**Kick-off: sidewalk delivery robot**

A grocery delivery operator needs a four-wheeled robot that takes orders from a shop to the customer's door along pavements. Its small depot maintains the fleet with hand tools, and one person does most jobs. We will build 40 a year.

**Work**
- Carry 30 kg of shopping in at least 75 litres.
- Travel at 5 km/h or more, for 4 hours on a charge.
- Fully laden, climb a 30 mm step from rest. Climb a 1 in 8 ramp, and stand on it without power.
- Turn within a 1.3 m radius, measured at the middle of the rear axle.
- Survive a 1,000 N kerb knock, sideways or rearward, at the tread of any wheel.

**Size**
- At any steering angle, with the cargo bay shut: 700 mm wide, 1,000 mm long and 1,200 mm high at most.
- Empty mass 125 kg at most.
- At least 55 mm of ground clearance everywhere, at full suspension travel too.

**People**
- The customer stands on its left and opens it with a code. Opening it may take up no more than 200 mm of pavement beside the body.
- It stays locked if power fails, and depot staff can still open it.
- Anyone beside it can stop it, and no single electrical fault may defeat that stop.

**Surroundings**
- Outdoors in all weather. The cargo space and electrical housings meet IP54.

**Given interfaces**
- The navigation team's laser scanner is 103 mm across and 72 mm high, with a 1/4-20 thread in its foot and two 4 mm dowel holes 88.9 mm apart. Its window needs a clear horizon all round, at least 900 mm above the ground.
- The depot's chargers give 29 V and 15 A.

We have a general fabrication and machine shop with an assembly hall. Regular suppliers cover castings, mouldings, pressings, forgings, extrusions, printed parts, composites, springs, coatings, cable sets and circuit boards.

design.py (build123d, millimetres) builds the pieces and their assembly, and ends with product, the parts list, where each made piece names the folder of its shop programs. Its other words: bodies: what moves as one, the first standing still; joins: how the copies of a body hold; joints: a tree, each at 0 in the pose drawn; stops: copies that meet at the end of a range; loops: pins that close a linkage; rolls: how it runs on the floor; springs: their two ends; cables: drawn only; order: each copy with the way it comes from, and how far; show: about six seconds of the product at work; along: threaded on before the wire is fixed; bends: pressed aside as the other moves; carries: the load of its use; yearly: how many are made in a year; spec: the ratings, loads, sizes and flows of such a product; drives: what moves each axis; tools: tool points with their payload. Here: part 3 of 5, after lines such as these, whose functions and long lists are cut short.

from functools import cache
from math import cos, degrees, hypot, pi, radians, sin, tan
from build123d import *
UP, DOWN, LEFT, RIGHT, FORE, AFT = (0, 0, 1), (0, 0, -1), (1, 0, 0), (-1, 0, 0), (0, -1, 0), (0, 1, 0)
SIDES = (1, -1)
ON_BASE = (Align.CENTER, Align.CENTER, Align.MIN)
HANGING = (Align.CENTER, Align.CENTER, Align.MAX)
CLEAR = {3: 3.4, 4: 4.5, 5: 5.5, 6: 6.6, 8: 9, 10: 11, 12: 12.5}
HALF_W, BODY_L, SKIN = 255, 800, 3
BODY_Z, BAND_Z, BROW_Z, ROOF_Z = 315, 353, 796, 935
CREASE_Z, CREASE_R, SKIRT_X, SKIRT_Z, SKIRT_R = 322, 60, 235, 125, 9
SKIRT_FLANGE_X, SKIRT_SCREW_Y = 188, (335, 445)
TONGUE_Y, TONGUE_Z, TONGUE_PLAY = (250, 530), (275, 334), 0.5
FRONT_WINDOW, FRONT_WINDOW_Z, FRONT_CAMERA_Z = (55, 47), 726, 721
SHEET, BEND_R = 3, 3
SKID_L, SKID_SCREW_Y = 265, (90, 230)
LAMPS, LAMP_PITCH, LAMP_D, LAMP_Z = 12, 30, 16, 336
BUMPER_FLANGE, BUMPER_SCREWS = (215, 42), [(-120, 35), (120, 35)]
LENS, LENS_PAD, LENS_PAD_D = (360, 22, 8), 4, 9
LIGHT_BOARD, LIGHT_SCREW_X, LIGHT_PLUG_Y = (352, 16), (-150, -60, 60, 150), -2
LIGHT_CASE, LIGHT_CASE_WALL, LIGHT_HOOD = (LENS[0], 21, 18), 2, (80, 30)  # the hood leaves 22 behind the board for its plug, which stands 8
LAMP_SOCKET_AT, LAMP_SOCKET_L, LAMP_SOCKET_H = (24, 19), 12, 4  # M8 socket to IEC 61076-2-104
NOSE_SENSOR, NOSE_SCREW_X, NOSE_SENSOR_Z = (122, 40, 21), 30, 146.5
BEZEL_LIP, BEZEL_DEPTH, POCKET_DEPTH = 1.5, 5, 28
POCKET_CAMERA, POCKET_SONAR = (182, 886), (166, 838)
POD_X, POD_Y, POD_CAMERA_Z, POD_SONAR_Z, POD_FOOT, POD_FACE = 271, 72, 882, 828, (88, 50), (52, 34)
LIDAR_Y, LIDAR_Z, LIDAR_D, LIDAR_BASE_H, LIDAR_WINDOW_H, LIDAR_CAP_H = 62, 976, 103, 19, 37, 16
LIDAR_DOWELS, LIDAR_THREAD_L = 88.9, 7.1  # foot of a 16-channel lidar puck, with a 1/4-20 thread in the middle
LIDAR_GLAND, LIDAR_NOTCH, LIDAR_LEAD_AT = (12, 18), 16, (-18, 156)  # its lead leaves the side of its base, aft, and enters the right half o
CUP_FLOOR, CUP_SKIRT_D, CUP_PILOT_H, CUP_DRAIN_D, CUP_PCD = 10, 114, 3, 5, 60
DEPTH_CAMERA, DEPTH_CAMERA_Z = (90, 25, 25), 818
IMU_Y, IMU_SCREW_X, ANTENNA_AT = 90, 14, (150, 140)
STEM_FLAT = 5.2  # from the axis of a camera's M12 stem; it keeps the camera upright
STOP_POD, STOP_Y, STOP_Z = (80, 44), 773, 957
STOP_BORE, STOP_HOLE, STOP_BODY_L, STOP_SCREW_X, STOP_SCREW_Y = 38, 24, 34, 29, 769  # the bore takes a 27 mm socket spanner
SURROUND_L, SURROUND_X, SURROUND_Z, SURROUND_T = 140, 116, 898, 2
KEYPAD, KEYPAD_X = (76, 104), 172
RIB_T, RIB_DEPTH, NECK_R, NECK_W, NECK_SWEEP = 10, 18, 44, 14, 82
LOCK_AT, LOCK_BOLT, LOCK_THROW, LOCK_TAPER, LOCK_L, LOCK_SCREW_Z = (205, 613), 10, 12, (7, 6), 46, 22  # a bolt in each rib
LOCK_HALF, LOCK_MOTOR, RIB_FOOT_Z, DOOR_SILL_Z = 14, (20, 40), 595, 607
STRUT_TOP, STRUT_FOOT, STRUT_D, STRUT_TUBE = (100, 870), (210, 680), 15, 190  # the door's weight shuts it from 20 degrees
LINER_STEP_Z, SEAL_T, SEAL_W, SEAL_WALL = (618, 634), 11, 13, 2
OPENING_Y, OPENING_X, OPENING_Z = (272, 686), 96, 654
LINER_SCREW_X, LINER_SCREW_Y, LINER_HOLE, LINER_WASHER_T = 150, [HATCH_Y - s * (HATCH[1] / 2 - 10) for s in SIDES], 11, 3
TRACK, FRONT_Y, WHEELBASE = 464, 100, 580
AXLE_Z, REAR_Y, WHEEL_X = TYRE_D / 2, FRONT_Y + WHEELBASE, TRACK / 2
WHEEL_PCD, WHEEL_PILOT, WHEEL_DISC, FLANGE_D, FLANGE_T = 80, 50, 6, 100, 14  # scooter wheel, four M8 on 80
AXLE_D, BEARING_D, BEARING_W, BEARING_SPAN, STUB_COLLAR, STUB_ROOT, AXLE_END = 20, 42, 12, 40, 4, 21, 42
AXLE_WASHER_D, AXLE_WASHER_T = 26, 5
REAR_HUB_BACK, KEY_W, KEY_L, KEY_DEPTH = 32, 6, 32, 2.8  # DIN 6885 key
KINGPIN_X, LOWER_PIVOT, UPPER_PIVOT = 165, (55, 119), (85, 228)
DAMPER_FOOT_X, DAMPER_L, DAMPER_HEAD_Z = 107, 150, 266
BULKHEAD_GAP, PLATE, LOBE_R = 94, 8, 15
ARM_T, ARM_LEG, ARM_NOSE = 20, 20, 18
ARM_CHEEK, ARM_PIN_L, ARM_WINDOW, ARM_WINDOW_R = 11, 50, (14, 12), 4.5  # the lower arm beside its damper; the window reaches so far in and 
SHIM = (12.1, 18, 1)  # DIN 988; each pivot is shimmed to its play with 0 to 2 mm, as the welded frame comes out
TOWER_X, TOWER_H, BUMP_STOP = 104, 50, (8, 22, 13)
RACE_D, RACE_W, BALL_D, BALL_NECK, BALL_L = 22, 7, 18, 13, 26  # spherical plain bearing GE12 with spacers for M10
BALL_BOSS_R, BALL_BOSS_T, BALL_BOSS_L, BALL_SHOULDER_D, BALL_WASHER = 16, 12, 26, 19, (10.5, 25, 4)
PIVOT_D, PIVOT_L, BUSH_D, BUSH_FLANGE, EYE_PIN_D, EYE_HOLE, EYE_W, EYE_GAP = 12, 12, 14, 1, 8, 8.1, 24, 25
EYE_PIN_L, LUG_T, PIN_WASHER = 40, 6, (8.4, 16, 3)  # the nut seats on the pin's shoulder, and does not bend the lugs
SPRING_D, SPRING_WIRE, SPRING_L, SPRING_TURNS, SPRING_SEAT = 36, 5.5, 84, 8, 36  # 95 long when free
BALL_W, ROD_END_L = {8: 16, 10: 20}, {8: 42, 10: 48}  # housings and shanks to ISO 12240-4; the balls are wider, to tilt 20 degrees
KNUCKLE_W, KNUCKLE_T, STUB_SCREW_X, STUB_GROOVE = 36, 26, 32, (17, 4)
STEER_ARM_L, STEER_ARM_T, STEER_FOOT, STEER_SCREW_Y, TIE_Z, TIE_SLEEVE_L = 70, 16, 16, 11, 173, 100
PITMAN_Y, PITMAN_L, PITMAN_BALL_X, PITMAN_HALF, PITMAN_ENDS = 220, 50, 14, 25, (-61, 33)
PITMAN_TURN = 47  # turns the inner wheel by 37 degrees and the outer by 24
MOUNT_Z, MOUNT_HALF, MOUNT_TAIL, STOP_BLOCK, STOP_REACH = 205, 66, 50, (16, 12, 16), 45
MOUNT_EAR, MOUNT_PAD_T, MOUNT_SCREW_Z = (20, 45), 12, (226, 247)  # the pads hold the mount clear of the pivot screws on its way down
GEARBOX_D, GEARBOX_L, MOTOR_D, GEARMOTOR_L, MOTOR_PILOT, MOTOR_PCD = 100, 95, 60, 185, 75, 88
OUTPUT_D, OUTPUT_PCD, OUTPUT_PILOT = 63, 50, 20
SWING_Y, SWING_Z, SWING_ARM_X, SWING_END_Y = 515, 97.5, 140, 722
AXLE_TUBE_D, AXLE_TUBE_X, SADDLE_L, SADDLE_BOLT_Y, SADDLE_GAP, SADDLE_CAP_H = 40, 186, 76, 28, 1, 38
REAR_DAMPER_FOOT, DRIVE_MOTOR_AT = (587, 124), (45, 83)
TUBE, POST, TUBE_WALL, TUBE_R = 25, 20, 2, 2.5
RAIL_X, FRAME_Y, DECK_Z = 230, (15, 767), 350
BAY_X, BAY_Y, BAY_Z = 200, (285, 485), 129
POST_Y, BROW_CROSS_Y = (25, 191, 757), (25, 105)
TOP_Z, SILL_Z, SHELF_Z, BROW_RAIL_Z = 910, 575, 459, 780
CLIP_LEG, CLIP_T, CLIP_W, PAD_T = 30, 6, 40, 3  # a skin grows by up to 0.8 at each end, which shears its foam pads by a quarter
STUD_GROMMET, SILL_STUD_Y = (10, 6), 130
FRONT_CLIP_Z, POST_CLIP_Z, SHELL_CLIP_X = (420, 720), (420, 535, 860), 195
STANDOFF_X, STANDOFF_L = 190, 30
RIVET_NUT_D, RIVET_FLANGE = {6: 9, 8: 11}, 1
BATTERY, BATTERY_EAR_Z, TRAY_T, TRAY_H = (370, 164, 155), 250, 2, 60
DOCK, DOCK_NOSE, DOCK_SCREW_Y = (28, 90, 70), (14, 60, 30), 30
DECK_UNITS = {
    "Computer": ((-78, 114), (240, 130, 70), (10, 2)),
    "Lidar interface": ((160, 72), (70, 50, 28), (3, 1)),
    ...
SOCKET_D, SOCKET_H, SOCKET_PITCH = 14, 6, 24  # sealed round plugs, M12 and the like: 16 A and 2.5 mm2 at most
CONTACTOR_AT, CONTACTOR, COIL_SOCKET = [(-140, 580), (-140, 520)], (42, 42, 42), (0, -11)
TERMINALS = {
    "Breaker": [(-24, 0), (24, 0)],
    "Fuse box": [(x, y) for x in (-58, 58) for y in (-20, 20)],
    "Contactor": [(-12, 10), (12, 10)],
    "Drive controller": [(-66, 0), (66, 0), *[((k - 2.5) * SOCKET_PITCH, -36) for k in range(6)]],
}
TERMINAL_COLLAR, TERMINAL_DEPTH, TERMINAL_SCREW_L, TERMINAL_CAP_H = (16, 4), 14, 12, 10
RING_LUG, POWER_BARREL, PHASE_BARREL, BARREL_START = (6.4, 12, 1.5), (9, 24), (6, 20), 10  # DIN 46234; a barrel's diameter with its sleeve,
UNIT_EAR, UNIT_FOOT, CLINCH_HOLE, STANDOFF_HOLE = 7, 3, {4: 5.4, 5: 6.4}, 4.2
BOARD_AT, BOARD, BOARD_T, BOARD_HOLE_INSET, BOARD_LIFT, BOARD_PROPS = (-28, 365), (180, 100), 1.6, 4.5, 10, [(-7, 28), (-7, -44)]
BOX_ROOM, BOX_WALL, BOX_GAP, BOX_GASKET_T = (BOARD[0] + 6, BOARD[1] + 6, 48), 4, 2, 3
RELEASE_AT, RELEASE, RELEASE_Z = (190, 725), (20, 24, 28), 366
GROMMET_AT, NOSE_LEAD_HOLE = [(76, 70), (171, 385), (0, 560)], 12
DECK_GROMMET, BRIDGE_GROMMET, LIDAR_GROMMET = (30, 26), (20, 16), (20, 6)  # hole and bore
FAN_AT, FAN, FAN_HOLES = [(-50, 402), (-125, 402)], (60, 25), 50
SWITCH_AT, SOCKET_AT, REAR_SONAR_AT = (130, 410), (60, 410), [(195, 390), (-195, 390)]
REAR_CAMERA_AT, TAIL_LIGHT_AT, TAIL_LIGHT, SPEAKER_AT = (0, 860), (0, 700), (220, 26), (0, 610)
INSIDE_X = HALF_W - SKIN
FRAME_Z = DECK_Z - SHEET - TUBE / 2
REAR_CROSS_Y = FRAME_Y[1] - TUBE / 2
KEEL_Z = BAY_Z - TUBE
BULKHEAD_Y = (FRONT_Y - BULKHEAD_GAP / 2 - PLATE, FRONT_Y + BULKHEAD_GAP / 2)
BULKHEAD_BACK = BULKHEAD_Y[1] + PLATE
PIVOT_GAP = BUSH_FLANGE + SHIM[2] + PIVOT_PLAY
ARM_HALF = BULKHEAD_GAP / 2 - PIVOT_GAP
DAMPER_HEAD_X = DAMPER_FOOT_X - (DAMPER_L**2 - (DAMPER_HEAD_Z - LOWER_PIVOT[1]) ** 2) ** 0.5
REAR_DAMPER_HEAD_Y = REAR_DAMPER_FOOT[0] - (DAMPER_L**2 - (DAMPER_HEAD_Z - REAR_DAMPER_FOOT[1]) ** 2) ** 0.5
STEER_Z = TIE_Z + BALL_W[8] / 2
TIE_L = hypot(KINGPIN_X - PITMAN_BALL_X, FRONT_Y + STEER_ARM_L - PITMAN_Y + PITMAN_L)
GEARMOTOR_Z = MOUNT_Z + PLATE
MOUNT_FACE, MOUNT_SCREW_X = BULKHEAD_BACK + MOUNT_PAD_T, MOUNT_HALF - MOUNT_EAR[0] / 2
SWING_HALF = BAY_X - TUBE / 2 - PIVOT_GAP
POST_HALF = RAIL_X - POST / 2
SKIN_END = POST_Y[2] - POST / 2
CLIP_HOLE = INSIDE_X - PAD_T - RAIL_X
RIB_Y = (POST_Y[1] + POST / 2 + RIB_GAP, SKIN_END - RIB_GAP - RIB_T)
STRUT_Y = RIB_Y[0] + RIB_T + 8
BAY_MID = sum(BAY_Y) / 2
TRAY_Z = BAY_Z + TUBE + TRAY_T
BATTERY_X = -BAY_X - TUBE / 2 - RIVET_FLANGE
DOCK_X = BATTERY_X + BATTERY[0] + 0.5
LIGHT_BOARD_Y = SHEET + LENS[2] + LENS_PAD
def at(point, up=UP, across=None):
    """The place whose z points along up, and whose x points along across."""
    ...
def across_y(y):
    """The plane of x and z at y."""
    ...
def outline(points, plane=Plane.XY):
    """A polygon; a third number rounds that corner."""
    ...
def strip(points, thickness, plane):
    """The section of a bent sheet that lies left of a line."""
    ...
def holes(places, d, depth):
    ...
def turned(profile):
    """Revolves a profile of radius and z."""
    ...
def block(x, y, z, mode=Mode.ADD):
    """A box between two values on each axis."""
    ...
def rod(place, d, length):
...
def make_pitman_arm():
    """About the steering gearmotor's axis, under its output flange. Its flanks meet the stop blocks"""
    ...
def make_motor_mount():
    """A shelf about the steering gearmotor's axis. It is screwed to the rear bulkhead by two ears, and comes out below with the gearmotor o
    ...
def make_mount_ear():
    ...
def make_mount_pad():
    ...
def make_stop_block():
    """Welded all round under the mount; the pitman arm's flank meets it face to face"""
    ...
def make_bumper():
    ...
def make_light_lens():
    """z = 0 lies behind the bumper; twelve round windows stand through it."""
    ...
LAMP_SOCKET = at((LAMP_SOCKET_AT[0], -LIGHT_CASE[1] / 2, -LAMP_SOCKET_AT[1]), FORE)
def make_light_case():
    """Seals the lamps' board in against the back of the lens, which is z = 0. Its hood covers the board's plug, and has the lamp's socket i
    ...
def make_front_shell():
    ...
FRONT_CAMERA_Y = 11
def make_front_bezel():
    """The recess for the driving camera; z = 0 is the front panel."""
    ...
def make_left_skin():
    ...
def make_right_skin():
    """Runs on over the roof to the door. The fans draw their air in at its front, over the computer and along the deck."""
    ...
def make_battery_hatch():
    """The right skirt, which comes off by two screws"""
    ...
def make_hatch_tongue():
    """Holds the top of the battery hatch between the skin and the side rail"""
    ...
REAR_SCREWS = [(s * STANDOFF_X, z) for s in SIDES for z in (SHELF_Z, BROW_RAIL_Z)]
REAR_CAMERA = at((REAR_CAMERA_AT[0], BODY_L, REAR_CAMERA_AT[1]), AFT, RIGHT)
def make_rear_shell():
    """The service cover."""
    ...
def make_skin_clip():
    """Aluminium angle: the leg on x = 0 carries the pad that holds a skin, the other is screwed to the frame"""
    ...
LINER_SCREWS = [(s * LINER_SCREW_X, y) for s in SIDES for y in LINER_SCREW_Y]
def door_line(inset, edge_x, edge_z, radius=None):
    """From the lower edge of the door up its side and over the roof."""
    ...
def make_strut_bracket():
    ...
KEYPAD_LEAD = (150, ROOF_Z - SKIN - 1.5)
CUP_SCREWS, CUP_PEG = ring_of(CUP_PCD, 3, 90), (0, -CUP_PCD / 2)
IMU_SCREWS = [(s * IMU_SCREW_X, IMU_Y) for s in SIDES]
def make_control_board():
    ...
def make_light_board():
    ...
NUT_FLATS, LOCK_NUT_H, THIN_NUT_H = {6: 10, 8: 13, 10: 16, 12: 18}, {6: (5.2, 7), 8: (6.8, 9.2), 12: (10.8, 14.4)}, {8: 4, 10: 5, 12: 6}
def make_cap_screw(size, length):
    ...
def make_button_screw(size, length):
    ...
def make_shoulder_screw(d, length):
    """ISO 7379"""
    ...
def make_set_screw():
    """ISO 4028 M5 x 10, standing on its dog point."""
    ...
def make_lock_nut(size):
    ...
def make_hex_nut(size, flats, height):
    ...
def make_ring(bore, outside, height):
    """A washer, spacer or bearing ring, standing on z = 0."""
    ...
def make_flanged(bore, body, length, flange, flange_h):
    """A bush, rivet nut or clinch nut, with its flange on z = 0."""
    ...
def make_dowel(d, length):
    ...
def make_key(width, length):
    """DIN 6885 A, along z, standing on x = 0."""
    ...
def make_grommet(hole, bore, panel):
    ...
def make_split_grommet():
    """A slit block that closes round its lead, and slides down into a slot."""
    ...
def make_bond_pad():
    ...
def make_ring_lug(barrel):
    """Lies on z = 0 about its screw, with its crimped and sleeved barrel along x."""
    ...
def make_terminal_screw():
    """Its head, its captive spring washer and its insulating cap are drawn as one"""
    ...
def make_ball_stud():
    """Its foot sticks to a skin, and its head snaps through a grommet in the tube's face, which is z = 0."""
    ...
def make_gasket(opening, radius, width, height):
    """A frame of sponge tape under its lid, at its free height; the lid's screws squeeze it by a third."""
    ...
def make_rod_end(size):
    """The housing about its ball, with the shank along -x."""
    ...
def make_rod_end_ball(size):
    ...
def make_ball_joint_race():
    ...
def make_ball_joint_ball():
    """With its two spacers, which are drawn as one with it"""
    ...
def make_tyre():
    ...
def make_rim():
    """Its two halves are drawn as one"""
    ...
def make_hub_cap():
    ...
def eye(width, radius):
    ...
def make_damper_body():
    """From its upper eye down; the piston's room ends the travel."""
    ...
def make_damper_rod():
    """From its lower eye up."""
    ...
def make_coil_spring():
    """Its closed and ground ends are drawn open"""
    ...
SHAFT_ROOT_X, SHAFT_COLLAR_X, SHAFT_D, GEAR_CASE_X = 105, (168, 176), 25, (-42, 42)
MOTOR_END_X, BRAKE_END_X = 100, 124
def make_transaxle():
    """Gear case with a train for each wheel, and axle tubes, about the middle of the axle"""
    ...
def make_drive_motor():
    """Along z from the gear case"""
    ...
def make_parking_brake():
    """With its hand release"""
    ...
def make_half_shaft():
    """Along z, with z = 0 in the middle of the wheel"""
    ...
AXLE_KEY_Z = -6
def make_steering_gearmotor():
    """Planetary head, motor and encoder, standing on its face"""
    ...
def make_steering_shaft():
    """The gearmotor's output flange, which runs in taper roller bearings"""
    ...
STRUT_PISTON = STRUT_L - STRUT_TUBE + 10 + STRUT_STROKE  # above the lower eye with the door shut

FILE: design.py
def make_strut_rod():
    with BuildPart() as part:
        turned([(0, 0), (4, 0), (4, 16), (3, 16), (3, STRUT_PISTON), (6, STRUT_PISTON), (6, STRUT_PISTON + 6), (0, STRUT_PISTON + 6)])
        eye(STRUT_D, 8)
        holes([at((0, 8, 0), AFT)], EYE_PIN_D + 0.05, 16)
    return part.part


LOCK_GAP = 2.5


def make_lock_case():
    """About the bolt's axis, with its face at y = 0 and its motor on top. Turned over, it serves the rear rib"""
    screw_y, (motor_d, motor_l) = RIB_Y[0] - LOCK_GAP - POST_Y[1], LOCK_MOTOR
    with BuildPart() as part:
        block((-LOCK_HALF, LOCK_HALF), (-LOCK_L, 0), (-LOCK_HALF, LOCK_HALF))
        rod(at((0, motor_d / 2 + 1 - LOCK_L, LOCK_HALF)), motor_d, motor_l)
        block((LOCK_HALF - 3, LOCK_HALF), (-screw_y - 9, 9 - screw_y), (-LOCK_SCREW_Z - 8, LOCK_SCREW_Z + 8))
        holes([at((LOCK_HALF, -screw_y, s * LOCK_SCREW_Z), LEFT) for s in SIDES], CLEAR[6], 3)
        for half, depth in ((LOCK_BOLT / 2 + 0.05, (-20, 0)), (7.1, (-30 - LOCK_THROW, -20))):
            block((-half, half), depth, (-half, half), Mode.SUBTRACT)
    return part.part


def make_lock_bolt():
    """Along z. A deadbolt: square towards the outside, and tapered on the inside to draw the door on to its seal"""
    half, (draw, run) = LOCK_BOLT / 2, LOCK_TAPER
    with BuildPart() as part:
        block((-7, 7), (-7, 7), (-30, -20))
        extrude(outline([(-half, -20), (half, -20), (half, LOCK_THROW), (draw - half, LOCK_THROW), (-half, LOCK_THROW - run)], Plane.XZ), half, both=True)
    return part.part


def make_door_seal():
    def frame(outer, inner, height):
        with BuildPart() as band:
            extrude(strip(door_line(SKIN, OPENING_X - outer, OPENING_Z - outer), height, across_y(OPENING_Y[0] - outer)), span(OPENING_Y) + 2 * outer, dir=AFT)
            block((OPENING_X - inner, HALF_W), (OPENING_Y[0] - inner, OPENING_Y[1] + inner), (OPENING_Z - inner, ROOF_Z), Mode.SUBTRACT)
        return band.part

    with BuildPart() as part:
        add([frame(SEAL_W, 0, SEAL_WALL), frame(SEAL_W / 2 + SEAL_WALL / 2, SEAL_W / 2 - SEAL_WALL / 2, SEAL_T)])
        block((KEYPAD_LEAD[0] - 1.5, KEYPAD_LEAD[0] + 1.5), (OPENING_Y[0] - SEAL_W, OPENING_Y[0]), (KEYPAD_LEAD[1] - 1.5, ROOF_Z), Mode.SUBTRACT)  # the keypad's lead lies bedded in adhesive
    return part.part


def make_keypad():
    with BuildPart() as part:
        extrude(outline(rounded(*KEYPAD, 5.5)), SURROUND_T, dir=UP)
        extrude(outline(rounded(KEYPAD[0] - 11, KEYPAD[1] - 11, 4)), 16, dir=DOWN)
        with BuildSketch(Plane.XY.offset(SURROUND_T)):
            with GridLocations(16, 26, 4, 3):
                RectangleRounded(12, 20, 3)  # keys
        extrude(amount=1)
    return part.part


def make_lidar_base():
    with BuildPart() as part:
        turned([(0, 0), (LIDAR_D / 2, 0), (LIDAR_D / 2, LIDAR_BASE_H), (6.05, LIDAR_BASE_H), (6.05, 11), (0, 11)])
        rod(at((0, LIDAR_D / 2 - 2, LIDAR_BASE_H / 2), AFT), LIDAR_GLAND[0], LIDAR_GLAND[1] + 2)
        holes([at((0, 0, 0), DOWN)], 6.35, LIDAR_THREAD_L)
        holes([at((s * LIDAR_DOWELS / 2, 0, 0), DOWN) for s in SIDES], 4.1, 6)
    return part.part


def make_lidar_cap():
    r = LIDAR_D / 2
    with BuildPart() as part:
        turned([(0, 0), (r, 0), (r, LIDAR_CAP_H - 2, 5), (0, LIDAR_CAP_H)])
    return part.part


def make_lidar_rotor():
    with BuildPart() as part:
        turned([(0, -8), (6, -8), (6, 0.5), (45, 0.5), (45, LIDAR_WINDOW_H - 0.2), (0, LIDAR_WINDOW_H - 0.2)])
        holes([at((s * 15, -45, LIDAR_WINDOW_H / 2), FORE) for s in SIDES], 24, 12)
    return part.part


def make_camera():
    """Looks along z, with its threaded stem behind z = 0."""
    with BuildPart() as part:
        turned([(0, -14), (6, -14), (6, 0), (8.5, 0), (8.5, 9), (7.5, 10), (6, 10), (6, 8.5), (3.5, 9.6), (0, 10)])
        block((-6, 6), (STEM_FLAT, 6), (-14, 0), Mode.SUBTRACT)
    return part.part


def make_sonar():
    with BuildPart() as part:
        turned([(0, -20), (9.5, -20), (9.5, 0), (12, 0), (11, 3), (8, 3), (8, 2.2), (0, 2.2)])
    return part.part


def make_depth_camera():
    """Looks along -y, standing on z = 0."""
    width, depth, height = DEPTH_CAMERA
    with BuildPart() as part:
        extrude(outline(rounded(width, height, 11, (0, height / 2)), Plane.XZ), depth / 2, both=True)
        holes([at((x, -depth / 2, height / 2), FORE) for x in (-32, -15, 12, 33)], 10, 1)
        holes([at((0, 0, 0), DOWN)], 6.35, 9)
    return part.part


def make_nose_sensor():
    """Looks along -y, with its back on y = 0."""
    width, depth, height = NOSE_SENSOR
    with BuildPart() as part:
        extrude(outline([(width / 2, 0), (-width / 2, 0), (-width / 2, -depth, 6), (width / 2, -depth, 6)]), height / 2, both=True)
        screws = [at((s * NOSE_SCREW_X, -depth, 0), FORE) for s in SIDES]
        holes(screws, CLEAR[5], depth)
        holes(screws, 10, depth - 17)
        holes([at((x, -depth, 0), FORE) for x in (-11, 11)], 15, 1.5)
    return part.part


def make_battery():
    """Along x from its front plate, which has a handle and two ears; its contacts lie deep in a pocket at the far end"""
    (length, width, height), (reach, nose_w, nose_h), ear_z = BATTERY, DOCK_NOSE, BATTERY_EAR_Z - TRAY_Z
    with BuildPart() as part:
        extrude(outline(rounded(width, height, 6, (0, height / 2)), Plane.YZ), length, dir=LEFT)
        chamfer(part.faces().sort_by(Axis.X)[-1].edges(), 3)
        extrude(outline(rounded(span(BAY_Y) + TUBE, 40, 8, (0, ear_z)), Plane.YZ), SHEET, dir=RIGHT)
        extrude(strip([(-SHEET, 60), (-26, 60, 10), (-26, -60, 10), (-SHEET, -60)], 5, Plane.XY.offset(ear_z - 5)), 20, dir=UP)
        holes([at((0, y - BAY_MID, ear_z), LEFT) for y in BAY_Y], CLEAR[6], SHEET)
        extrude(outline(rounded(nose_w + 0.6, nose_h + 0.6, 5.3, (0, DOCK[2] / 2)), Plane.YZ.offset(length)), reach, dir=RIGHT, mode=Mode.SUBTRACT)
    return part.part


def make_battery_dock():
    """Its face is x = 0"""
    (length, width, height), (reach, nose_w, nose_h) = DOCK, DOCK_NOSE
    with BuildPart() as part:
        extrude(outline(rounded(length, width, 4, (length / 2, 0))), height, dir=UP)
        extrude(outline(rounded(nose_w, nose_h, 5, (0, height / 2)), Plane.YZ), reach, dir=RIGHT)
        chamfer(part.faces().sort_by(Axis.X)[0].edges(), 4)
        holes([at((length / 2, s * DOCK_SCREW_Y, 0), DOWN) for s in SIDES], 6, 16)
    return part.part


def flanged_unit(size, fins=0, sockets=(), terminals=()):
    """A case on a foot with screw ears. sockets and terminals list x and y of the plugs and of the screw posts on its top."""
    length, width, height = size
    screws = unit_holes((0, 0), size)
    with BuildPart() as part:
        extrude(outline(rounded(length + 4 * UNIT_EAR, width if len(screws) > 2 else 2 * UNIT_EAR + 6, 4)), UNIT_FOOT, dir=UP)
        extrude(outline(rounded(length, width, 5)), height, dir=UP)
        for k in range(fins):
            x, front = (k - (fins - 1) / 2) * 10, min(y for _, y in terminals) + SOCKET_PITCH / 2 if terminals else -width / 2
            block((x - 3, x + 3), (front, min(y for _, y in sockets) - SOCKET_PITCH / 2), (height - 8, height), Mode.SUBTRACT)
        for p in sockets:
            rod(at((*p, height)), SOCKET_D, SOCKET_H)
        for p in terminals:
            rod(at((*p, height)), *TERMINAL_COLLAR)
            holes([at((*p, height + TERMINAL_COLLAR[1]))], 6, TERMINAL_DEPTH)
        holes([at((*p, UNIT_FOOT)) for p in screws], CLEAR[4], UNIT_FOOT)
    return part.part


FINS = {"Computer": 22, "Drive controller": 11, "Steering driver": 8, "Computer converter": 5, "Sensor converter": 5}


def sockets_of(name):
    """Plugs in rows, from the rear edge of a case forward."""
    _, size, (count, rows) = DECK_UNITS[name]
    return [((k - (count - 1) / 2) * SOCKET_PITCH, size[1] / 2 - (row + 0.5) * SOCKET_PITCH) for row in range(rows) for k in range(count)]


def make_deck_unit(name):
    return flanged_unit(DECK_UNITS[name][1], FINS.get(name, 0), sockets_of(name), TERMINALS.get(name, ()))


def make_contactor():
    return flanged_unit(CONTACTOR, sockets=[COIL_SOCKET], terminals=TERMINALS["Contactor"])


def make_release_pull():
    """Holds the sheaths of the locks' release cables, and draws both cables when its key is turned"""
    barrel = at((0, RELEASE[1] / 2, RELEASE_Z - DECK_Z), AFT)
    with BuildPart() as part:
        add(flanged_unit(RELEASE))
        rod(barrel * Pos(0, 0, -5), 18, 25)
        with Locations(barrel * Pos(0, 0, 20)):
            Box(2.2, 8, 16, align=HANGING, mode=Mode.SUBTRACT)
    return part.part


def make_inertial_unit():
    with BuildPart() as part:
        extrude(outline(rounded(2 * IMU_SCREW_X + 8, 16, 4)), 3, dir=UP)
        block((-10, 10), (-10, 10), (0, 14))
        holes([at((s * IMU_SCREW_X, 0, 3)) for s in SIDES], CLEAR[3], 3)
    return part.part


def make_antenna():
    with BuildPart() as part:
        turned([(0, 0), (24, 0), (22, 15, 6), (0, 15)])
    return part.part


def make_stop_button():
    with BuildPart() as part:
        turned([(0, -STOP_BODY_L), (10.5, -STOP_BODY_L), (10.5, -14), (11, -14), (11, 0), (15, 0), (15, 3), (12, 3), (12, 6), (23, 6), (23, 14, 4), (0, 17)])
    return part.part


def make_main_switch():
    with BuildPart() as part:
        turned([(0, -42), (10.5, -42), (10.5, -16), (11, -16), (11, 0), (17, 0), (16, 4), (0, 4)])
        extrude(outline(rounded(8, 28, 3), Plane.XY.offset(4)), 10, dir=UP)
    return part.part


def make_charge_socket():
    """Its contacts are sleeves, deep in the insulator"""
    with BuildPart() as part:
        turned([(0, -30), (10.5, -30), (10.5, -16), (11, -16), (11, 0), (15, 0), (15, 3), (11, 3), (11, 10), (0, 10)])
        holes([at((*p, 10)) for p in ring_of(9, 3, 90)], 2.6, 16)
    return part.part


def make_socket_cap():
    """Its tether is left out"""
    with BuildPart() as part:
        turned([(11, 3), (14, 3), (14, 13, 2), (0, 13), (0, 10), (11, 10)])
    return part.part


def make_tail_light():
    with BuildPart() as part:
        extrude(outline(rounded(*TAIL_LIGHT, 12)), 7, dir=UP)
        chamfer(part.faces().sort_by(Axis.Z)[-1].edges(), 2)
    return part.part


def make_lamp_socket():
    """Its sealing flange lies on z = 0 from below, and its thread takes the nut and then the plug"""
    with BuildPart() as part:
        turned([(0, -LAMP_SOCKET_H), (5.5, -LAMP_SOCKET_H), (5.5, 0), (4, 0), (4, LAMP_SOCKET_L), (2.8, LAMP_SOCKET_L), (2.8, LAMP_SOCKET_L - 6), (0, LAMP_SOCKET_L - 6)])
    return part.part


def make_speaker():
    with BuildPart() as part:
        turned([(22, 0), (25, 0), (25, 4), (13, 12), (13, 20), (0, 20), (0, 8), (8, 8)])
    return part.part


def make_fan():
    size, depth = FAN
    with BuildPart() as part:
        extrude(outline(rounded(size, size, 4)), depth, dir=UP)
        holes([at((0, 0, depth))], size - 3, depth)
        Cylinder(13, depth - 2, align=ON_BASE)
        with PolarLocations(0, 4):
            Box(size / 2, 3, 3, align=(Align.MIN, Align.CENTER, Align.MIN))
        with PolarLocations(0, 7):
            with Locations(Pos(19, 0, depth / 2 + 1) * Rot(40, 0, 0)):
                Box(16, 18, 1.2)
        holes([at((sx * FAN_HOLES / 2, sy * FAN_HOLES / 2, depth)) for sx in SIDES for sy in SIDES], 4.3, depth)
    return part.part


# ---------------------------------------------------------------- places


def along_x(y, z, up=UP):
    return at((0, y, z), up, LEFT)


def along_y(x, y, z, up=UP):
    return at((x, y, z), up, AFT)


def upright(x, y, z, side=LEFT):
    return at((x, y, z), side, UP)


def corner(side, x, z, y=FRONT_Y):
    """A place of the running gear whose x points outward."""
    return at((side * x, y, z), UP, (side, 0, 0))


def axle(side, y):
    """The middle of a wheel, with z pointing outward."""
    return at((side * WHEEL_X, y, AXLE_Z), (side, 0, 0), AFT)


def link(foot, head, pin):
    """The places of the two eyes of a damper or gas spring, z pointing to the head and y along the pins."""
    way = (Vector(head) - Vector(foot)).normalized()
    return [at(p, tuple(way), tuple(Vector(pin).cross(way))) for p in (foot, head)]


def clip(point, inward, along):
    """A skin clip in the corner between a skin and a frame member."""
    return at(point, tuple(Vector(inward).cross(Vector(along))), inward) * Pos(PAD_T, 0, 0)


def front_at(side, x, z, dy=0):
    return side * x, FRONT_Y + dy, z


DAMPER_PINS = [AFT, AFT, LEFT, LEFT]
DAMPER_FEET = [front_at(s, DAMPER_FOOT_X, LOWER_PIVOT[1]) for s in SIDES] + [(s * SWING_ARM_X, *REAR_DAMPER_FOOT) for s in SIDES]
DAMPER_HEADS = [front_at(s, DAMPER_HEAD_X, DAMPER_HEAD_Z) for s in SIDES] + [(s * SWING_ARM_X, REAR_DAMPER_HEAD_Y, DAMPER_HEAD_Z) for s in SIDES]
DAMPERS = [link(*d) for d in zip(DAMPER_FEET, DAMPER_HEADS, DAMPER_PINS)]
DAMPER_EYES = [at(p, way) for points in (DAMPER_HEADS, DAMPER_FEET) for p, way in zip(points, (FORE, FORE, LEFT, RIGHT))]
PIN_HALF = EYE_GAP / 2 + LUG_T
PIN_SEATS = [p * Pos(0, 0, EYE_GAP / 2 + cheek) for p, cheek in zip(DAMPER_EYES, [LUG_T] * 4 + [ARM_CHEEK] * 2 + [LUG_T] * 2)]
PIN_LENGTHS = [EYE_PIN_L] * 4 + [ARM_PIN_L] * 2 + [EYE_PIN_L] * 2
STRUT_ENDS = [(STRUT_FOOT[0], STRUT_Y, STRUT_FOOT[1]), (STRUT_TOP[0], STRUT_Y, STRUT_TOP[1])]
STRUT = link(*STRUT_ENDS, AFT)
PIVOTS = [at(front_at(s, x, z, w * ARM_HALF), (0, w, 0)) for x, z in (LOWER_PIVOT, UPPER_PIVOT) for s in SIDES for w in (-1, 1)] + [at((s * SWING_HALF, SWING_Y, SWING_Z), (s, 0, 0)) for s in SIDES]
LOWER_BALLS, BALLS = ([corner(s, KINGPIN_X, z) for s in SIDES] for _, z in (LOWER_PIVOT, UPPER_PIVOT))
TIE_OUTER = [front_at(s, KINGPIN_X, TIE_Z, STEER_ARM_L) for s in SIDES]
TIE_INNERS = [(s * PITMAN_BALL_X, PITMAN_Y - PITMAN_L, TIE_Z) for s in SIDES]
TIE_ENDS = [at(a, UP, tuple(Vector(a) - Vector(b))) for pair in zip(TIE_INNERS, TIE_OUTER) for a, b in (pair, pair[::-1])]
FRONT_WHEELS, REAR_WHEELS = ([axle(s, y) for s in SIDES] for y in (FRONT_Y, REAR_Y))
WHEELS = FRONT_WHEELS + REAR_WHEELS
BEARINGS = [w * Pos(0, 0, z) for w in FRONT_WHEELS for z in (-BEARING_SPAN / 2, BEARING_SPAN / 2 - BEARING_W)]
KNUCKLES = [corner(s, KINGPIN_X, AXLE_Z) for s in SIDES]
GEARMOTOR, PITMAN, MOUNT = Pos(0, PITMAN_Y, GEARMOTOR_Z), Pos(0, PITMAN_Y, STEER_Z), Pos(0, PITMAN_Y, MOUNT_Z)
DRIVE_MOTORS = [at((x, REAR_Y + DRIVE_MOTOR_AT[0], AXLE_Z + DRIVE_MOTOR_AT[1]), way, DOWN) for x, way in zip(GEAR_CASE_X[::-1], (LEFT, RIGHT))]
SADDLE_BOLTS = [(s * SWING_ARM_X, REAR_Y + w * SADDLE_BOLT_Y) for s in SIDES for w in SIDES]
SKIRT_SCREWS = [(s * BAY_X, y) for s in SIDES for y in SKIRT_SCREW_Y]
BELOW_FRAME = [(*p, BAY_Z) for p in SKIRT_SCREWS] + [(0, y, KEEL_Z) for y in SKID_SCREW_Y]
BATTERY_NUTS = [at((-BAY_X - TUBE / 2, y, BATTERY_EAR_Z), RIGHT) for y in BAY_Y]
LOCK_SCREWS = [at((POST_HALF, y, LOCK_AT[1] + s * LOCK_SCREW_Z), RIGHT) for y in POST_Y[1:] for s in SIDES]
UPPER_NUTS = [at((*p, SHELF_Z + POST / 2)) for p in LINER_SCREWS] + LOCK_SCREWS
LONG_Y = mid(LONG_RAIL_Y)

FRONT_FACE, MID_FACE = POST_Y[0] + POST / 2, POST_Y[1] + POST / 2

LEFT_CLIPS = [*[clip((INSIDE_X, FRONT_FACE, z), RIGHT, AFT) for z in FRONT_CLIP_Z], clip((INSIDE_X, MID_FACE, POST_CLIP_Z[1]), RIGHT, AFT),
              *[clip((INSIDE_X, SKIN_END, z), RIGHT, FORE) for z in POST_CLIP_Z[:2]]]
RIGHT_CLIPS = [*[clip((-INSIDE_X, FRONT_FACE, z), LEFT, AFT) for z in FRONT_CLIP_Z], *[clip((-INSIDE_X, y, z), LEFT, way) for y, way in ((MID_FACE, AFT), (SKIN_END, FORE)) for z in POST_CLIP_Z]]
FOOT_CLIPS = [clip((s * SHELL_CLIP_X, SKIN, BAND_Z), AFT, UP) for s in SIDES]
CLIPS = LEFT_CLIPS + RIGHT_CLIPS + FOOT_CLIPS
CLIP_SCREW = Pos(CLIP_HOLE, -TUBE_WALL, 0) * Rot(90, 0, 0)
STUDS = [*[at((s * (RAIL_X + POST / 2), LONG_Y + w * SILL_STUD_Y, z), (s, 0, 0)) for s, z in zip(SIDES, (SILL_Z, BROW_RAIL_Z)) for w in SIDES],
         *[at((s * SHELL_CLIP_X, POST_Y[0] - POST / 2, BROW_RAIL_Z), FORE) for s in SIDES]]


def on_rear(p, depth=0):
    return at((p[0], BODY_L - depth, p[1]), AFT)


CAMERAS = [*[at((s * POCKET_CAMERA[0], POCKET_DEPTH, POCKET_CAMERA[1]), FORE) for s in SIDES], *[at((s * POD_X, POD_Y, POD_CAMERA_Z), (s, 0, 0), (0, s, 0)) for s in SIDES],
           at((0, FRONT_CAMERA_Y, FRONT_CAMERA_Z), FORE), REAR_CAMERA]
SONARS = [*[at((s * POCKET_SONAR[0], POCKET_DEPTH, POCKET_SONAR[1]), FORE) for s in SIDES], *[at((s * POD_X, POD_Y, POD_SONAR_Z), (s, 0, 0)) for s in SIDES], *[on_rear(p) for p in REAR_SONAR_AT]]
PANEL_PARTS = [at((0, STOP_Y, STOP_Z)), on_rear(SWITCH_AT), on_rear(SOCKET_AT)]
BEHIND_PANEL = Pos(0, 0, -SKIN) * Rot(180, 0, 0)
LIDAR = Pos(0, LIDAR_Y, LIDAR_Z)
LIDAR_WINDOW = LIDAR * Pos(0, 0, LIDAR_BASE_H)
LIGHT_BOARD_AT = at((0, LIGHT_BOARD_Y + BOARD_T, LAMP_Z), FORE)
BOARD_Z = DECK_Z - SHEET + BOARD_LIFT
LIGHT_CASE_AT = at((0, SHEET + LENS[2], LAMP_Z), FORE)
BOARD_BOX = Pos(*BOARD_AT, DECK_Z)
CUP_NUTS = [LIDAR * Pos(*p, -CUP_FLOOR) for p in CUP_SCREWS]
LOCKS = [at((LOCK_AT[0], y, LOCK_AT[1]), way) for y, way in ((RIB_Y[0] - LOCK_GAP, UP), (RIB_Y[1] + RIB_T + LOCK_GAP, DOWN))]
LAMP_SOCKET_SEAT = LIGHT_CASE_AT * LAMP_SOCKET * Pos(0, 0, -LIGHT_CASE_WALL)


def terminal(name, k, heading, layer=0, contactor=None):
    """A lug on terminal k of a power unit, over as many others as layer says. Its barrel points along heading, in degrees from x."""
    ((x, y), size), (u, v) = DECK_UNITS[name][:2] if contactor is None else (CONTACTOR_AT[contactor], CONTACTOR), TERMINALS[name][k]
    return Pos(x + u, y + v, DECK_Z + size[2] + TERMINAL_COLLAR[1] + layer * RING_LUG[2]) * Rot(0, 0, heading)


POWER_LUGS = {
    "battery plus": terminal("Breaker", 1, 90), "battery minus": terminal("Fuse box", 2, -90), "switch plus": terminal("Fuse box", 3, 90),
    "rail plus": terminal("Fuse box", 0, 180), "rail minus": terminal("Fuse box", 1, 60), "B in": terminal("Contactor", 1, 0, contactor=1), "A in": terminal("Contactor", 0, 180, contactor=0),
    "drive plus": terminal("Drive controller", 0, -135), "drive minus": terminal("Drive controller", 1, -45),
    # these three lie under a second lug
    "breaker out": terminal("Breaker", 0, 90), "B out": terminal("Contactor", 0, 180, contactor=1), "A out": terminal("Contactor", 1, 45, contactor=0),
}
PHASE_LUGS = {
    **{k: terminal("Drive controller", k + 2, -90) for k in range(6)},
    "charge": terminal("Breaker", 0, 150, 1), "precharge in": terminal("Contactor", 0, 45, 1, contactor=1), "precharge out": terminal("Contactor", 1, -30, 1, contactor=0),
}
TOP_LUGS = [*POWER_LUGS.values()][:-3] + [*PHASE_LUGS.values()]

if __name__ == "__main__":
    def copies(part, places):
        return [place * part for place in places]

    def deck_unit(name):
        return Pos(*DECK_UNITS[name][0], DECK_Z) * make_deck_unit(name)

    assembly = Compound(children=[
        *copies(make_side_rail(), [along_y(s * RAIL_X, FRAME_MID, FRAME_Z) for s in SIDES]),  # Side rail
        *copies(make_cross_tube(), [along_x(y, FRAME_Z) for y in (FRONT_Y, *BAY_Y, REAR_CROSS_Y)]),  # Cross tube
        *copies(make_damper_tube(), [along_y(s * SWING_ARM_X, mid(DAMPER_TUBE_Y), FRAME_Z) for s in SIDES]),  # Damper tube
        *copies(make_drop_post(), [upright(BAY_X, y, mid(DROP_Z)) for y in BAY_Y]),  # Drop post
        *copies(make_battery_post(), [upright(-BAY_X, y, mid(DROP_Z), RIGHT) for y in BAY_Y]),  # Battery post
        *copies(make_bay_cross(), [along_x(y, BAY_Z + TUBE / 2, DOWN) for y in BAY_Y]),  # Bay cross tube
        *copies(make_bay_rail(), [along_y(s * BAY_X, BAY_MID, BAY_Z + TUBE / 2, DOWN) for s in SIDES]),  # Bay rail
        along_y(0, mid(KEEL_Y), KEEL_Z + TUBE / 2, DOWN) * make_keel(),  # Keel-1
        Pos(0, BULKHEAD_Y[0], 0) * make_front_bulkhead(),  # Front bulkhead-1
        Pos(0, BULKHEAD_Y[1], 0) * make_rear_bulkhead(),  # Rear bulkhead-1
        *copies(make_tower_plate(), [corner(s, TOWER_X, 0) for s in SIDES]),  # Tower plate
        *copies(make_upper_lug(), [at(p, *ways) * Pos(0, 0, z) for p, ways in zip(DAMPER_HEADS, [(FORE, LEFT)] * 2 + [(LEFT, AFT)] * 2) for z in (EYE_GAP / 2, -PIN_HALF)]),  # Upper lug
        *copies(make_swing_lug(), [at((x, SWING_Y, SWING_Z), LEFT, AFT) for x in (SWING_HALF + PIVOT_GAP, -SWING_HALF - PIVOT_GAP - PLATE)]),  # Swing lug
        *copies(make_ring(8, RIVET_NUT_D[8], 15), [at((*p, DECK_Z - SHEET), DOWN) for p in BODY_BOLTS]),  # Body rivet nut
        *copies(make_flanged(6, RIVET_NUT_D[6], 13, 13, RIVET_FLANGE), [at(p, DOWN) for p in BELOW_FRAME] + BATTERY_NUTS + UPPER_NUTS),  # Rivet nut
        *copies(make_flanged(PIVOT_D + 0.04, BUSH_D + 0.06, PLATE, 20, BUSH_FLANGE), [p * Pos(0, 0, PIVOT_GAP) * Rot(180, 0, 0) for p in PIVOTS]),  # Pivot bush
        *copies(make_ring(*SHIM), PIVOTS),  # Pivot shim
        *copies(make_shoulder_screw(PIVOT_D, PIVOT_L), [p * Pos(0, 0, PIVOT_L) for p in PIVOTS]),  # Pivot screw
        # dampers
        *copies(make_damper_body(), [head for _, head in DAMPERS]),  # Damper body
        *copies(make_damper_rod(), [foot for foot, _ in DAMPERS]),  # Damper rod
        *copies(make_coil_spring(), [foot * Pos(0, 0, SPRING_SEAT) for foot, _ in DAMPERS]),  # Coil spring
        *copies(make_ring(*BUMP_STOP), [foot * Pos(0, 0, SPRING_SEAT + 6) for foot, _ in DAMPERS]),  # Bump stop
        *copies(make_ring(*PIN_WASHER), PIN_SEATS),  # Damper washer
        *copies(make_shoulder_screw(EYE_PIN_D, EYE_PIN_L), [p * Pos(0, 0, PIN_WASHER[2]) for p in PIN_SEATS[:4] + PIN_SEATS[6:]]),  # Damper pin
        *copies(make_shoulder_screw(EYE_PIN_D, ARM_PIN_L), [p * Pos(0, 0, PIN_WASHER[2]) for p in PIN_SEATS[4:6]]),  # Wishbone pin
        *copies(make_lock_nut(6), [p * Pos(0, 0, PIN_WASHER[2] - length) * Rot(180, 0, 0) for p, length in zip(PIN_SEATS, PIN_LENGTHS)]),  # Damper nut
        # front corners
        *copies(make_lower_wishbone(), [corner(s, *LOWER_PIVOT) for s in SIDES]),  # Lower wishbone
        *copies(make_upper_wishbone(), [corner(s, *UPPER_PIVOT) for s in SIDES]),  # Upper wishbone
        *copies(make_rod_end(10), BALLS),  # Wishbone rod end
        *copies(make_rod_end_ball(10), BALLS),  # Kingpin ball
        *copies(make_hex_nut(10, NUT_FLATS[10], THIN_NUT_H[10]), [p * at((ARM_NOSE - ROD_END_L[10], 0, 0), LEFT) for p in BALLS]),  # Wishbone jam nut
        *copies(make_button_screw(10, 40), [p * Pos(0, 0, BALL_W[10] / 2) for p in BALLS]),  # Kingpin screw
        *copies(make_ball_joint_race(), LOWER_BALLS),  # Ball joint race
        *copies(make_ball_joint_ball(), LOWER_BALLS),  # Ball joint ball
        *copies(make_ring(*BALL_WASHER), [p * at((0, 0, -BALL_L / 2), DOWN) for p in LOWER_BALLS]),  # Ball joint washer
        *copies(make_button_screw(10, 50), [p * at((0, 0, -BALL_L / 2 - BALL_WASHER[2]), DOWN) for p in LOWER_BALLS]),  # Ball joint screw
        *copies(make_knuckle(), KNUCKLES),  # Knuckle
        *copies(make_stub_axle(), [w * Rot(0, 0, 90) for w in FRONT_WHEELS]),  # Stub axle
        *copies(make_set_screw(), [p * at((STUB_SCREW_X, -STUB_GROOVE[0] / 2, 0), FORE) for p in KNUCKLES]),  # Stub set screw
        *copies(make_steering_arm(), [at(front_at(s, KINGPIN_X, STEER_Z + STEER_ARM_T / 2), (0, 0, s), (s, 0, 0)) for s in SIDES]),  # Steering arm
        *copies(make_cap_screw(6, 30), [at(front_at(s, KINGPIN_X - KNUCKLE_T / 2 - STEER_FOOT, STEER_Z + STEER_ARM_T / 2, w * STEER_SCREW_Y), (-s, 0, 0)) for s in SIDES for w in SIDES]),  # Steering arm screw
        *copies(make_front_hub(), FRONT_WHEELS),  # Front hub
        *copies(make_ring(AXLE_D, 27, BEARING_W), BEARINGS),  # Bearing inner ring
        *copies(make_ring(27.1, BEARING_D, BEARING_W), BEARINGS),  # Bearing outer ring
        *copies(make_bearing_spacer(), FRONT_WHEELS),  # Bearing spacer
        *copies(make_axle_washer(), [w * Pos(0, 0, BEARING_SPAN / 2) for w in WHEELS]),  # Axle washer
        *copies(make_lock_nut(12), [w * Pos(0, 0, BEARING_SPAN / 2 + AXLE_WASHER_T) for w in WHEELS]),  # Axle nut
        *copies(make_hub_cap(), [w * Pos(0, 0, FRONT_HUB_Z[1]) for w in FRONT_WHEELS]),  # Hub cap
        *copies(make_rim(), WHEELS),  # Rim
        *copies(make_tyre(), WHEELS),  # Tyre
        *copies(make_button_screw(8, 20), [w * Pos(*p, WHEEL_DISC / 2) for w in WHEELS for p in ring_of(WHEEL_PCD)]),  # Wheel screw
        # steering
        *copies(make_mount_pad(), [Pos(s * MOUNT_SCREW_X, BULKHEAD_BACK, MOUNT_Z) for s in SIDES]),  # Mount pad
        MOUNT * make_motor_mount(),  # Motor mount-1
        *copies(make_mount_ear(), [Pos(s * MOUNT_SCREW_X, MOUNT_FACE, GEARMOTOR_Z) for s in SIDES]),  # Mount ear
        *copies(make_stop_block(), [MOUNT * Rot(0, 0, s * PITMAN_TURN) * Pos(s * (PITMAN_HALF + STOP_BLOCK[0] / 2), -STOP_REACH, 0) for s in SIDES]),  # Stop block
        *copies(make_cap_screw(8, 25), [at((s * MOUNT_SCREW_X, MOUNT_FACE + PLATE, z), AFT) for s in SIDES for z in MOUNT_SCREW_Z]),  # Mount screw
        GEARMOTOR * make_steering_gearmotor(),  # Steering gearmotor-1
        GEARMOTOR * make_steering_shaft(),  # Steering shaft-1
        *copies(make_cap_screw(6, 20), [GEARMOTOR * at((*p, -PLATE), DOWN) for p in ring_of(MOTOR_PCD)]),  # Gearmotor screw
        PITMAN * make_pitman_arm(),  # Pitman arm-1
        PITMAN * Pos(0, OUTPUT_PCD / 2, STEER_ARM_T - 9) * make_dowel(6, 16),  # Pitman dowel-1
        *copies(make_cap_screw(6, 30), [PITMAN * at((*p, 0), DOWN) for p in ring_of(OUTPUT_PCD)]),  # Pitman screw
        *copies(make_tie_rod(), [p * at((-TIE_L / 2, 0, 0), LEFT) for p in TIE_ENDS[::2]]),  # Tie rod
        *copies(make_rod_end(8), TIE_ENDS),  # Tie rod end
        *copies(make_rod_end_ball(8), TIE_ENDS),  # Tie rod ball
        *copies(make_hex_nut(8, NUT_FLATS[8], THIN_NUT_H[8]), [p * at(((TIE_SLEEVE_L - TIE_L) / 2, 0, 0), LEFT) for p in TIE_ENDS]),  # Tie rod jam nut
        *copies(make_button_screw(8, 30), [p * at((0, 0, -BALL_W[8] / 2), DOWN) for p in TIE_ENDS]),  # Tie rod screw
        # rear axle
        Pos(0, SWING_Y, SWING_Z) * make_swing_bar(),  # Swing bar-1
        *copies(make_swing_arm(), [along_y(s * SWING_ARM_X, mid(SWING_ARM_Y), SWING_Z) for s in SIDES]),  # Swing arm
        *copies(make_lower_lug(), [at(p, LEFT, FORE) * Pos(0, 0, z) for p in DAMPER_FEET[2:] for z in (EYE_GAP / 2, -PIN_HALF)]),  # Lower lug
        *copies(make_saddle(), [at((s * SWING_ARM_X, REAR_Y, AXLE_Z), LEFT, FORE) for s in SIDES]),  # Saddle
        *copies(make_saddle_cap(), [at((s * SWING_ARM_X, REAR_Y, AXLE_Z), LEFT, AFT) for s in SIDES]),  # Saddle cap
        *copies(make_cap_screw(8, 100), [Pos(*p, AXLE_Z + SADDLE_CAP_H) for p in SADDLE_BOLTS]),  # Saddle bolt
        *copies(make_lock_nut(8), [at((*p, SWING_Z - TUBE / 2), DOWN) for p in SADDLE_BOLTS]),  # Saddle nut
        Pos(0, REAR_Y, AXLE_Z) * make_transaxle(),  # Transaxle-1
        *copies(make_drive_motor(), DRIVE_MOTORS),  # Drive motor
        *copies(make_parking_brake(), [p * Pos(0, 0, MOTOR_END_X - GEAR_CASE_X[1]) for p in DRIVE_MOTORS]),  # Parking brake
        *copies(make_half_shaft(), REAR_WHEELS),  # Half shaft
        *copies(make_key(KEY_W, KEY_L), [w * Pos(AXLE_D / 2 - 3.5, 0, AXLE_KEY_Z) for w in REAR_WHEELS]),  # Axle key
        *copies(make_rear_hub(), REAR_WHEELS),  # Rear hub
        # battery, deck and electrics
        Pos(0, BAY_MID, TRAY_Z) * make_battery_tray(),  # Battery tray-1
        Pos(DOCK_X, BAY_MID, TRAY_Z) * make_battery_dock(),  # Battery dock-1
        Pos(BATTERY_X, BAY_MID, TRAY_Z) * make_battery(),  # Battery-1
        *copies(make_button_screw(6, 16), [p * Pos(0, 0, RIVET_FLANGE + SHEET) for p in BATTERY_NUTS] + [at((x, BAY_MID + y, TRAY_Z - TRAY_T), DOWN) for x, y in DOCK_SCREWS]),  # Battery screw
        *copies(make_button_screw(6, 16), [at((x, y, z - RIVET_FLANGE - SHEET), DOWN) for x, y, z in BELOW_FRAME]),  # Belly screw
        *copies(make_ring(6.2, 7.8, SKIN), [Pos(*p, SKIRT_Z) for p in SKIRT_SCREWS]),  # Skirt sleeve
        make_skid_plate(),  # Skid plate-1
        Pos(0, BULKHEAD_Y[0], NOSE_SENSOR_Z) * make_nose_sensor(),  # Nose sensor-1
        *copies(make_cap_screw(5, 25), [at((s * NOSE_SCREW_X, BULKHEAD_Y[0] - 17, NOSE_SENSOR_Z), FORE) for s in SIDES]),  # Nose sensor screw
        Pos(0, 0, DECK_Z - SHEET) * make_deck(),  # Deck-1
        *copies(make_flanged(4, CLINCH_HOLE[4], 0.9, 7.9, 2), [at((*p, DECK_Z - SHEET), DOWN) for p in CLINCH_NUTS]),  # Clinch nut
        *copies(make_cap_screw(4, 10), [Pos(*p, DECK_Z + UNIT_FOOT) for p in DECK_SCREWS + BUMPER_SCREWS]),  # Deck screw
        *copies(make_grommet(*DECK_GROMMET, SHEET), [Pos(*p, DECK_Z) for p in GROMMET_AT]),  # Grommet
        *copies(make_ring(3, STANDOFF_HOLE, BOARD_LIFT), [Pos(*p, DECK_Z - SHEET) for p in BOARD_POSTS]),  # Board standoff
        Pos(*BOARD_AT, BOARD_Z) * make_control_board(),  # Control board-1
        *copies(make_cap_screw(3, 8), [Pos(*p, BOARD_Z + BOARD_T) for p in BOARD_POSTS] + [at((x, LIGHT_BOARD_Y + BOARD_T, LAMP_Z), AFT) for x in LIGHT_SCREW_X] + [Pos(*p, BROW_Z + 3) for p in IMU_SCREWS]),  # Board screw
        BOARD_BOX * make_board_box(),  # Board box-1
        *copies(make_split_grommet(), [BOARD_BOX * p for p in GLANDS]),  # Cover grommet
        *copies(make_gasket(BOX_ROOM[:2], 2, BOX_WALL, BOX_GASKET_T), [BOARD_BOX * Pos(0, 0, z) for z in (BOX_GAP, BOX_ROOM[2])]),  # Cover gasket
        BOARD_BOX * Pos(0, 0, BOX_ROOM[2]) * make_board_cover(),  # Board cover-1
        *copies(make_cap_screw(4, 60), [Pos(*p, DECK_Z + BOX_ROOM[2] + SHEET) for p in COVER_SCREWS]),  # Cover screw
        deck_unit("Computer"),  # Computer-1
        deck_unit("Drive controller"),  # Drive controller-1
        deck_unit("Steering driver"),  # Steering driver-1
        deck_unit("Router"),  # Router-1
        deck_unit("Computer converter"),  # Computer converter-1
        deck_unit("Sensor converter"),  # Sensor converter-1
        deck_unit("Fuse box"),  # Fuse box-1
        deck_unit("Breaker"),  # Breaker-1
        deck_unit("Lidar interface"),  # Lidar interface-1
        deck_unit("Charge diode"),  # Charge diode-1
        deck_unit("Precharge resistor"),  # Precharge resistor-1
        deck_unit("Steering fuse"),  # Steering fuse-1
        *copies(make_contactor(), [Pos(*p, DECK_Z) for p in CONTACTOR_AT]),  # Contactor
        *copies(make_ring_lug(POWER_BARREL), POWER_LUGS.values()),  # Power lug
        *copies(make_ring_lug(PHASE_BARREL), PHASE_LUGS.values()),  # Phase lug
        *copies(make_terminal_screw(), [p * Pos(0, 0, RING_LUG[2]) for p in TOP_LUGS]),  # Terminal screw
        Pos(*RELEASE_AT, DECK_Z) * make_release_pull(),  # Release pull-1
        # bumper
        make_bumper(),  # Bumper-1
        at((0, SHEET, LAMP_Z), FORE) * make_light_lens(),  # Light lens-1
        LIGHT_BOARD_AT * make_light_board(),  # Light board-1
        LIGHT_CASE_AT * make_light_case(),  # Light case-1
        LAMP_SOCKET_SEAT * make_lamp_socket(),  # Lamp socket-1
        LIGHT_CASE_AT * LAMP_SOCKET * make_hex_nut(8, NUT_FLATS[8], THIN_NUT_H[8]),  # Lamp socket nut-1
        # upper frame
        *copies(make_base_rail(), [along_y(s * RAIL_X, FRAME_MID, DECK_Z + POST / 2) for s in SIDES]),  # Base rail
        *copies(make_front_post(), [upright(s * RAIL_X, POST_Y[0], mid(FRONT_POST_Z)) for s in SIDES]),  # Front post
        upright(RAIL_X, POST_Y[1], mid(TALL_POST_Z), RIGHT) * make_lock_post(),  # Lock post-1
        upright(RAIL_X, POST_Y[2], mid(TALL_POST_Z), RIGHT) * make_rear_lock_post(),  # Rear lock post-1
        *copies(make_tall_post(), [upright(-RAIL_X, y, mid(TALL_POST_Z), side) for y, side in zip(POST_Y[1:], (LEFT, RIGHT))]),  # Tall post
        *copies(make_brow_rail(), [along_y(s * RAIL_X, mid(BROW_RAIL_Y), BROW_RAIL_Z) for s in SIDES]),  # Brow rail
        *copies(make_brow_cross(), [along_x(y, BROW_RAIL_Z, DOWN) for y in BROW_CROSS_Y]),  # Brow cross rail
        *copies(make_top_cross(), [along_x(POST_Y[1], TOP_Z, DOWN), along_x(POST_Y[2], TOP_Z)]),  # Top cross rail
        *copies(make_cross_rail(), [along_x(y, z, DOWN) for y, z in ((POST_Y[1], SHELF_Z), (POST_Y[2], SHELF_Z), (POST_Y[2], BROW_RAIL_Z))]),  # Cross rail
        *copies(make_sill_rail(), [along_y(RAIL_X, LONG_Y, SILL_Z, DOWN), along_y(-RAIL_X, LONG_Y, BROW_RAIL_Z)]),  # Sill rail
        *copies(make_liner_rail(), [along_y(s * LINER_SCREW_X, LONG_Y, SHELF_Z) for s in SIDES]),  # Liner rail
        Pos(0, STRUT_Y + 8, 0) * make_strut_bracket(),  # Strut bracket-1
        *copies(make_cap_screw(8, 20), [Pos(*p, DECK_Z + TUBE_WALL) for p in BODY_BOLTS]),  # Body bolt
        # skins
        make_left_skin(),  # Left skin-1
        make_right_skin(),  # Right skin-1
        make_battery_hatch(),  # Battery hatch-1
        *copies(make_hatch_tongue(), [corner(-1, 0, 0, y + RIB_T / 2) for y in TONGUE_Y]),  # Hatch tongue
        make_front_shell(),  # Front shell-1
        at((0, 0, FRONT_WINDOW_Z), FORE) * make_front_bezel(),  # Front bezel-1
        *copies(make_skin_clip(), CLIPS),  # Skin clip
        *copies(make_bond_pad(), CLIPS),  # Bond pad
        *copies(make_grommet(*STUD_GROMMET, TUBE_WALL), STUDS),  # Stud grommet
        *copies(make_ball_stud(), STUDS),  # Ball stud
        *copies(make_cap_screw(5, 8), [p * CLIP_SCREW for p in LEFT_CLIPS + RIGHT_CLIPS]),  # Skin screw
        *copies(make_cap_screw(5, 12), [p * Pos(0, TUBE_WALL - 2 * SHEET, 0) * CLIP_SCREW for p in FOOT_CLIPS]),  # Shell foot screw
        make_rear_shell(),  # Rear shell-1
        *copies(make_hex_nut(5, 10, STANDOFF_L), [on_rear(p, SKIN + STANDOFF_L) for p in REAR_SCREWS]),  # Rear standoff
        *copies(make_cap_screw(5, 12), [at((x, SKIN_END + POST - TUBE_WALL, z), FORE) for x, z in REAR_SCREWS]),  # Standoff screw
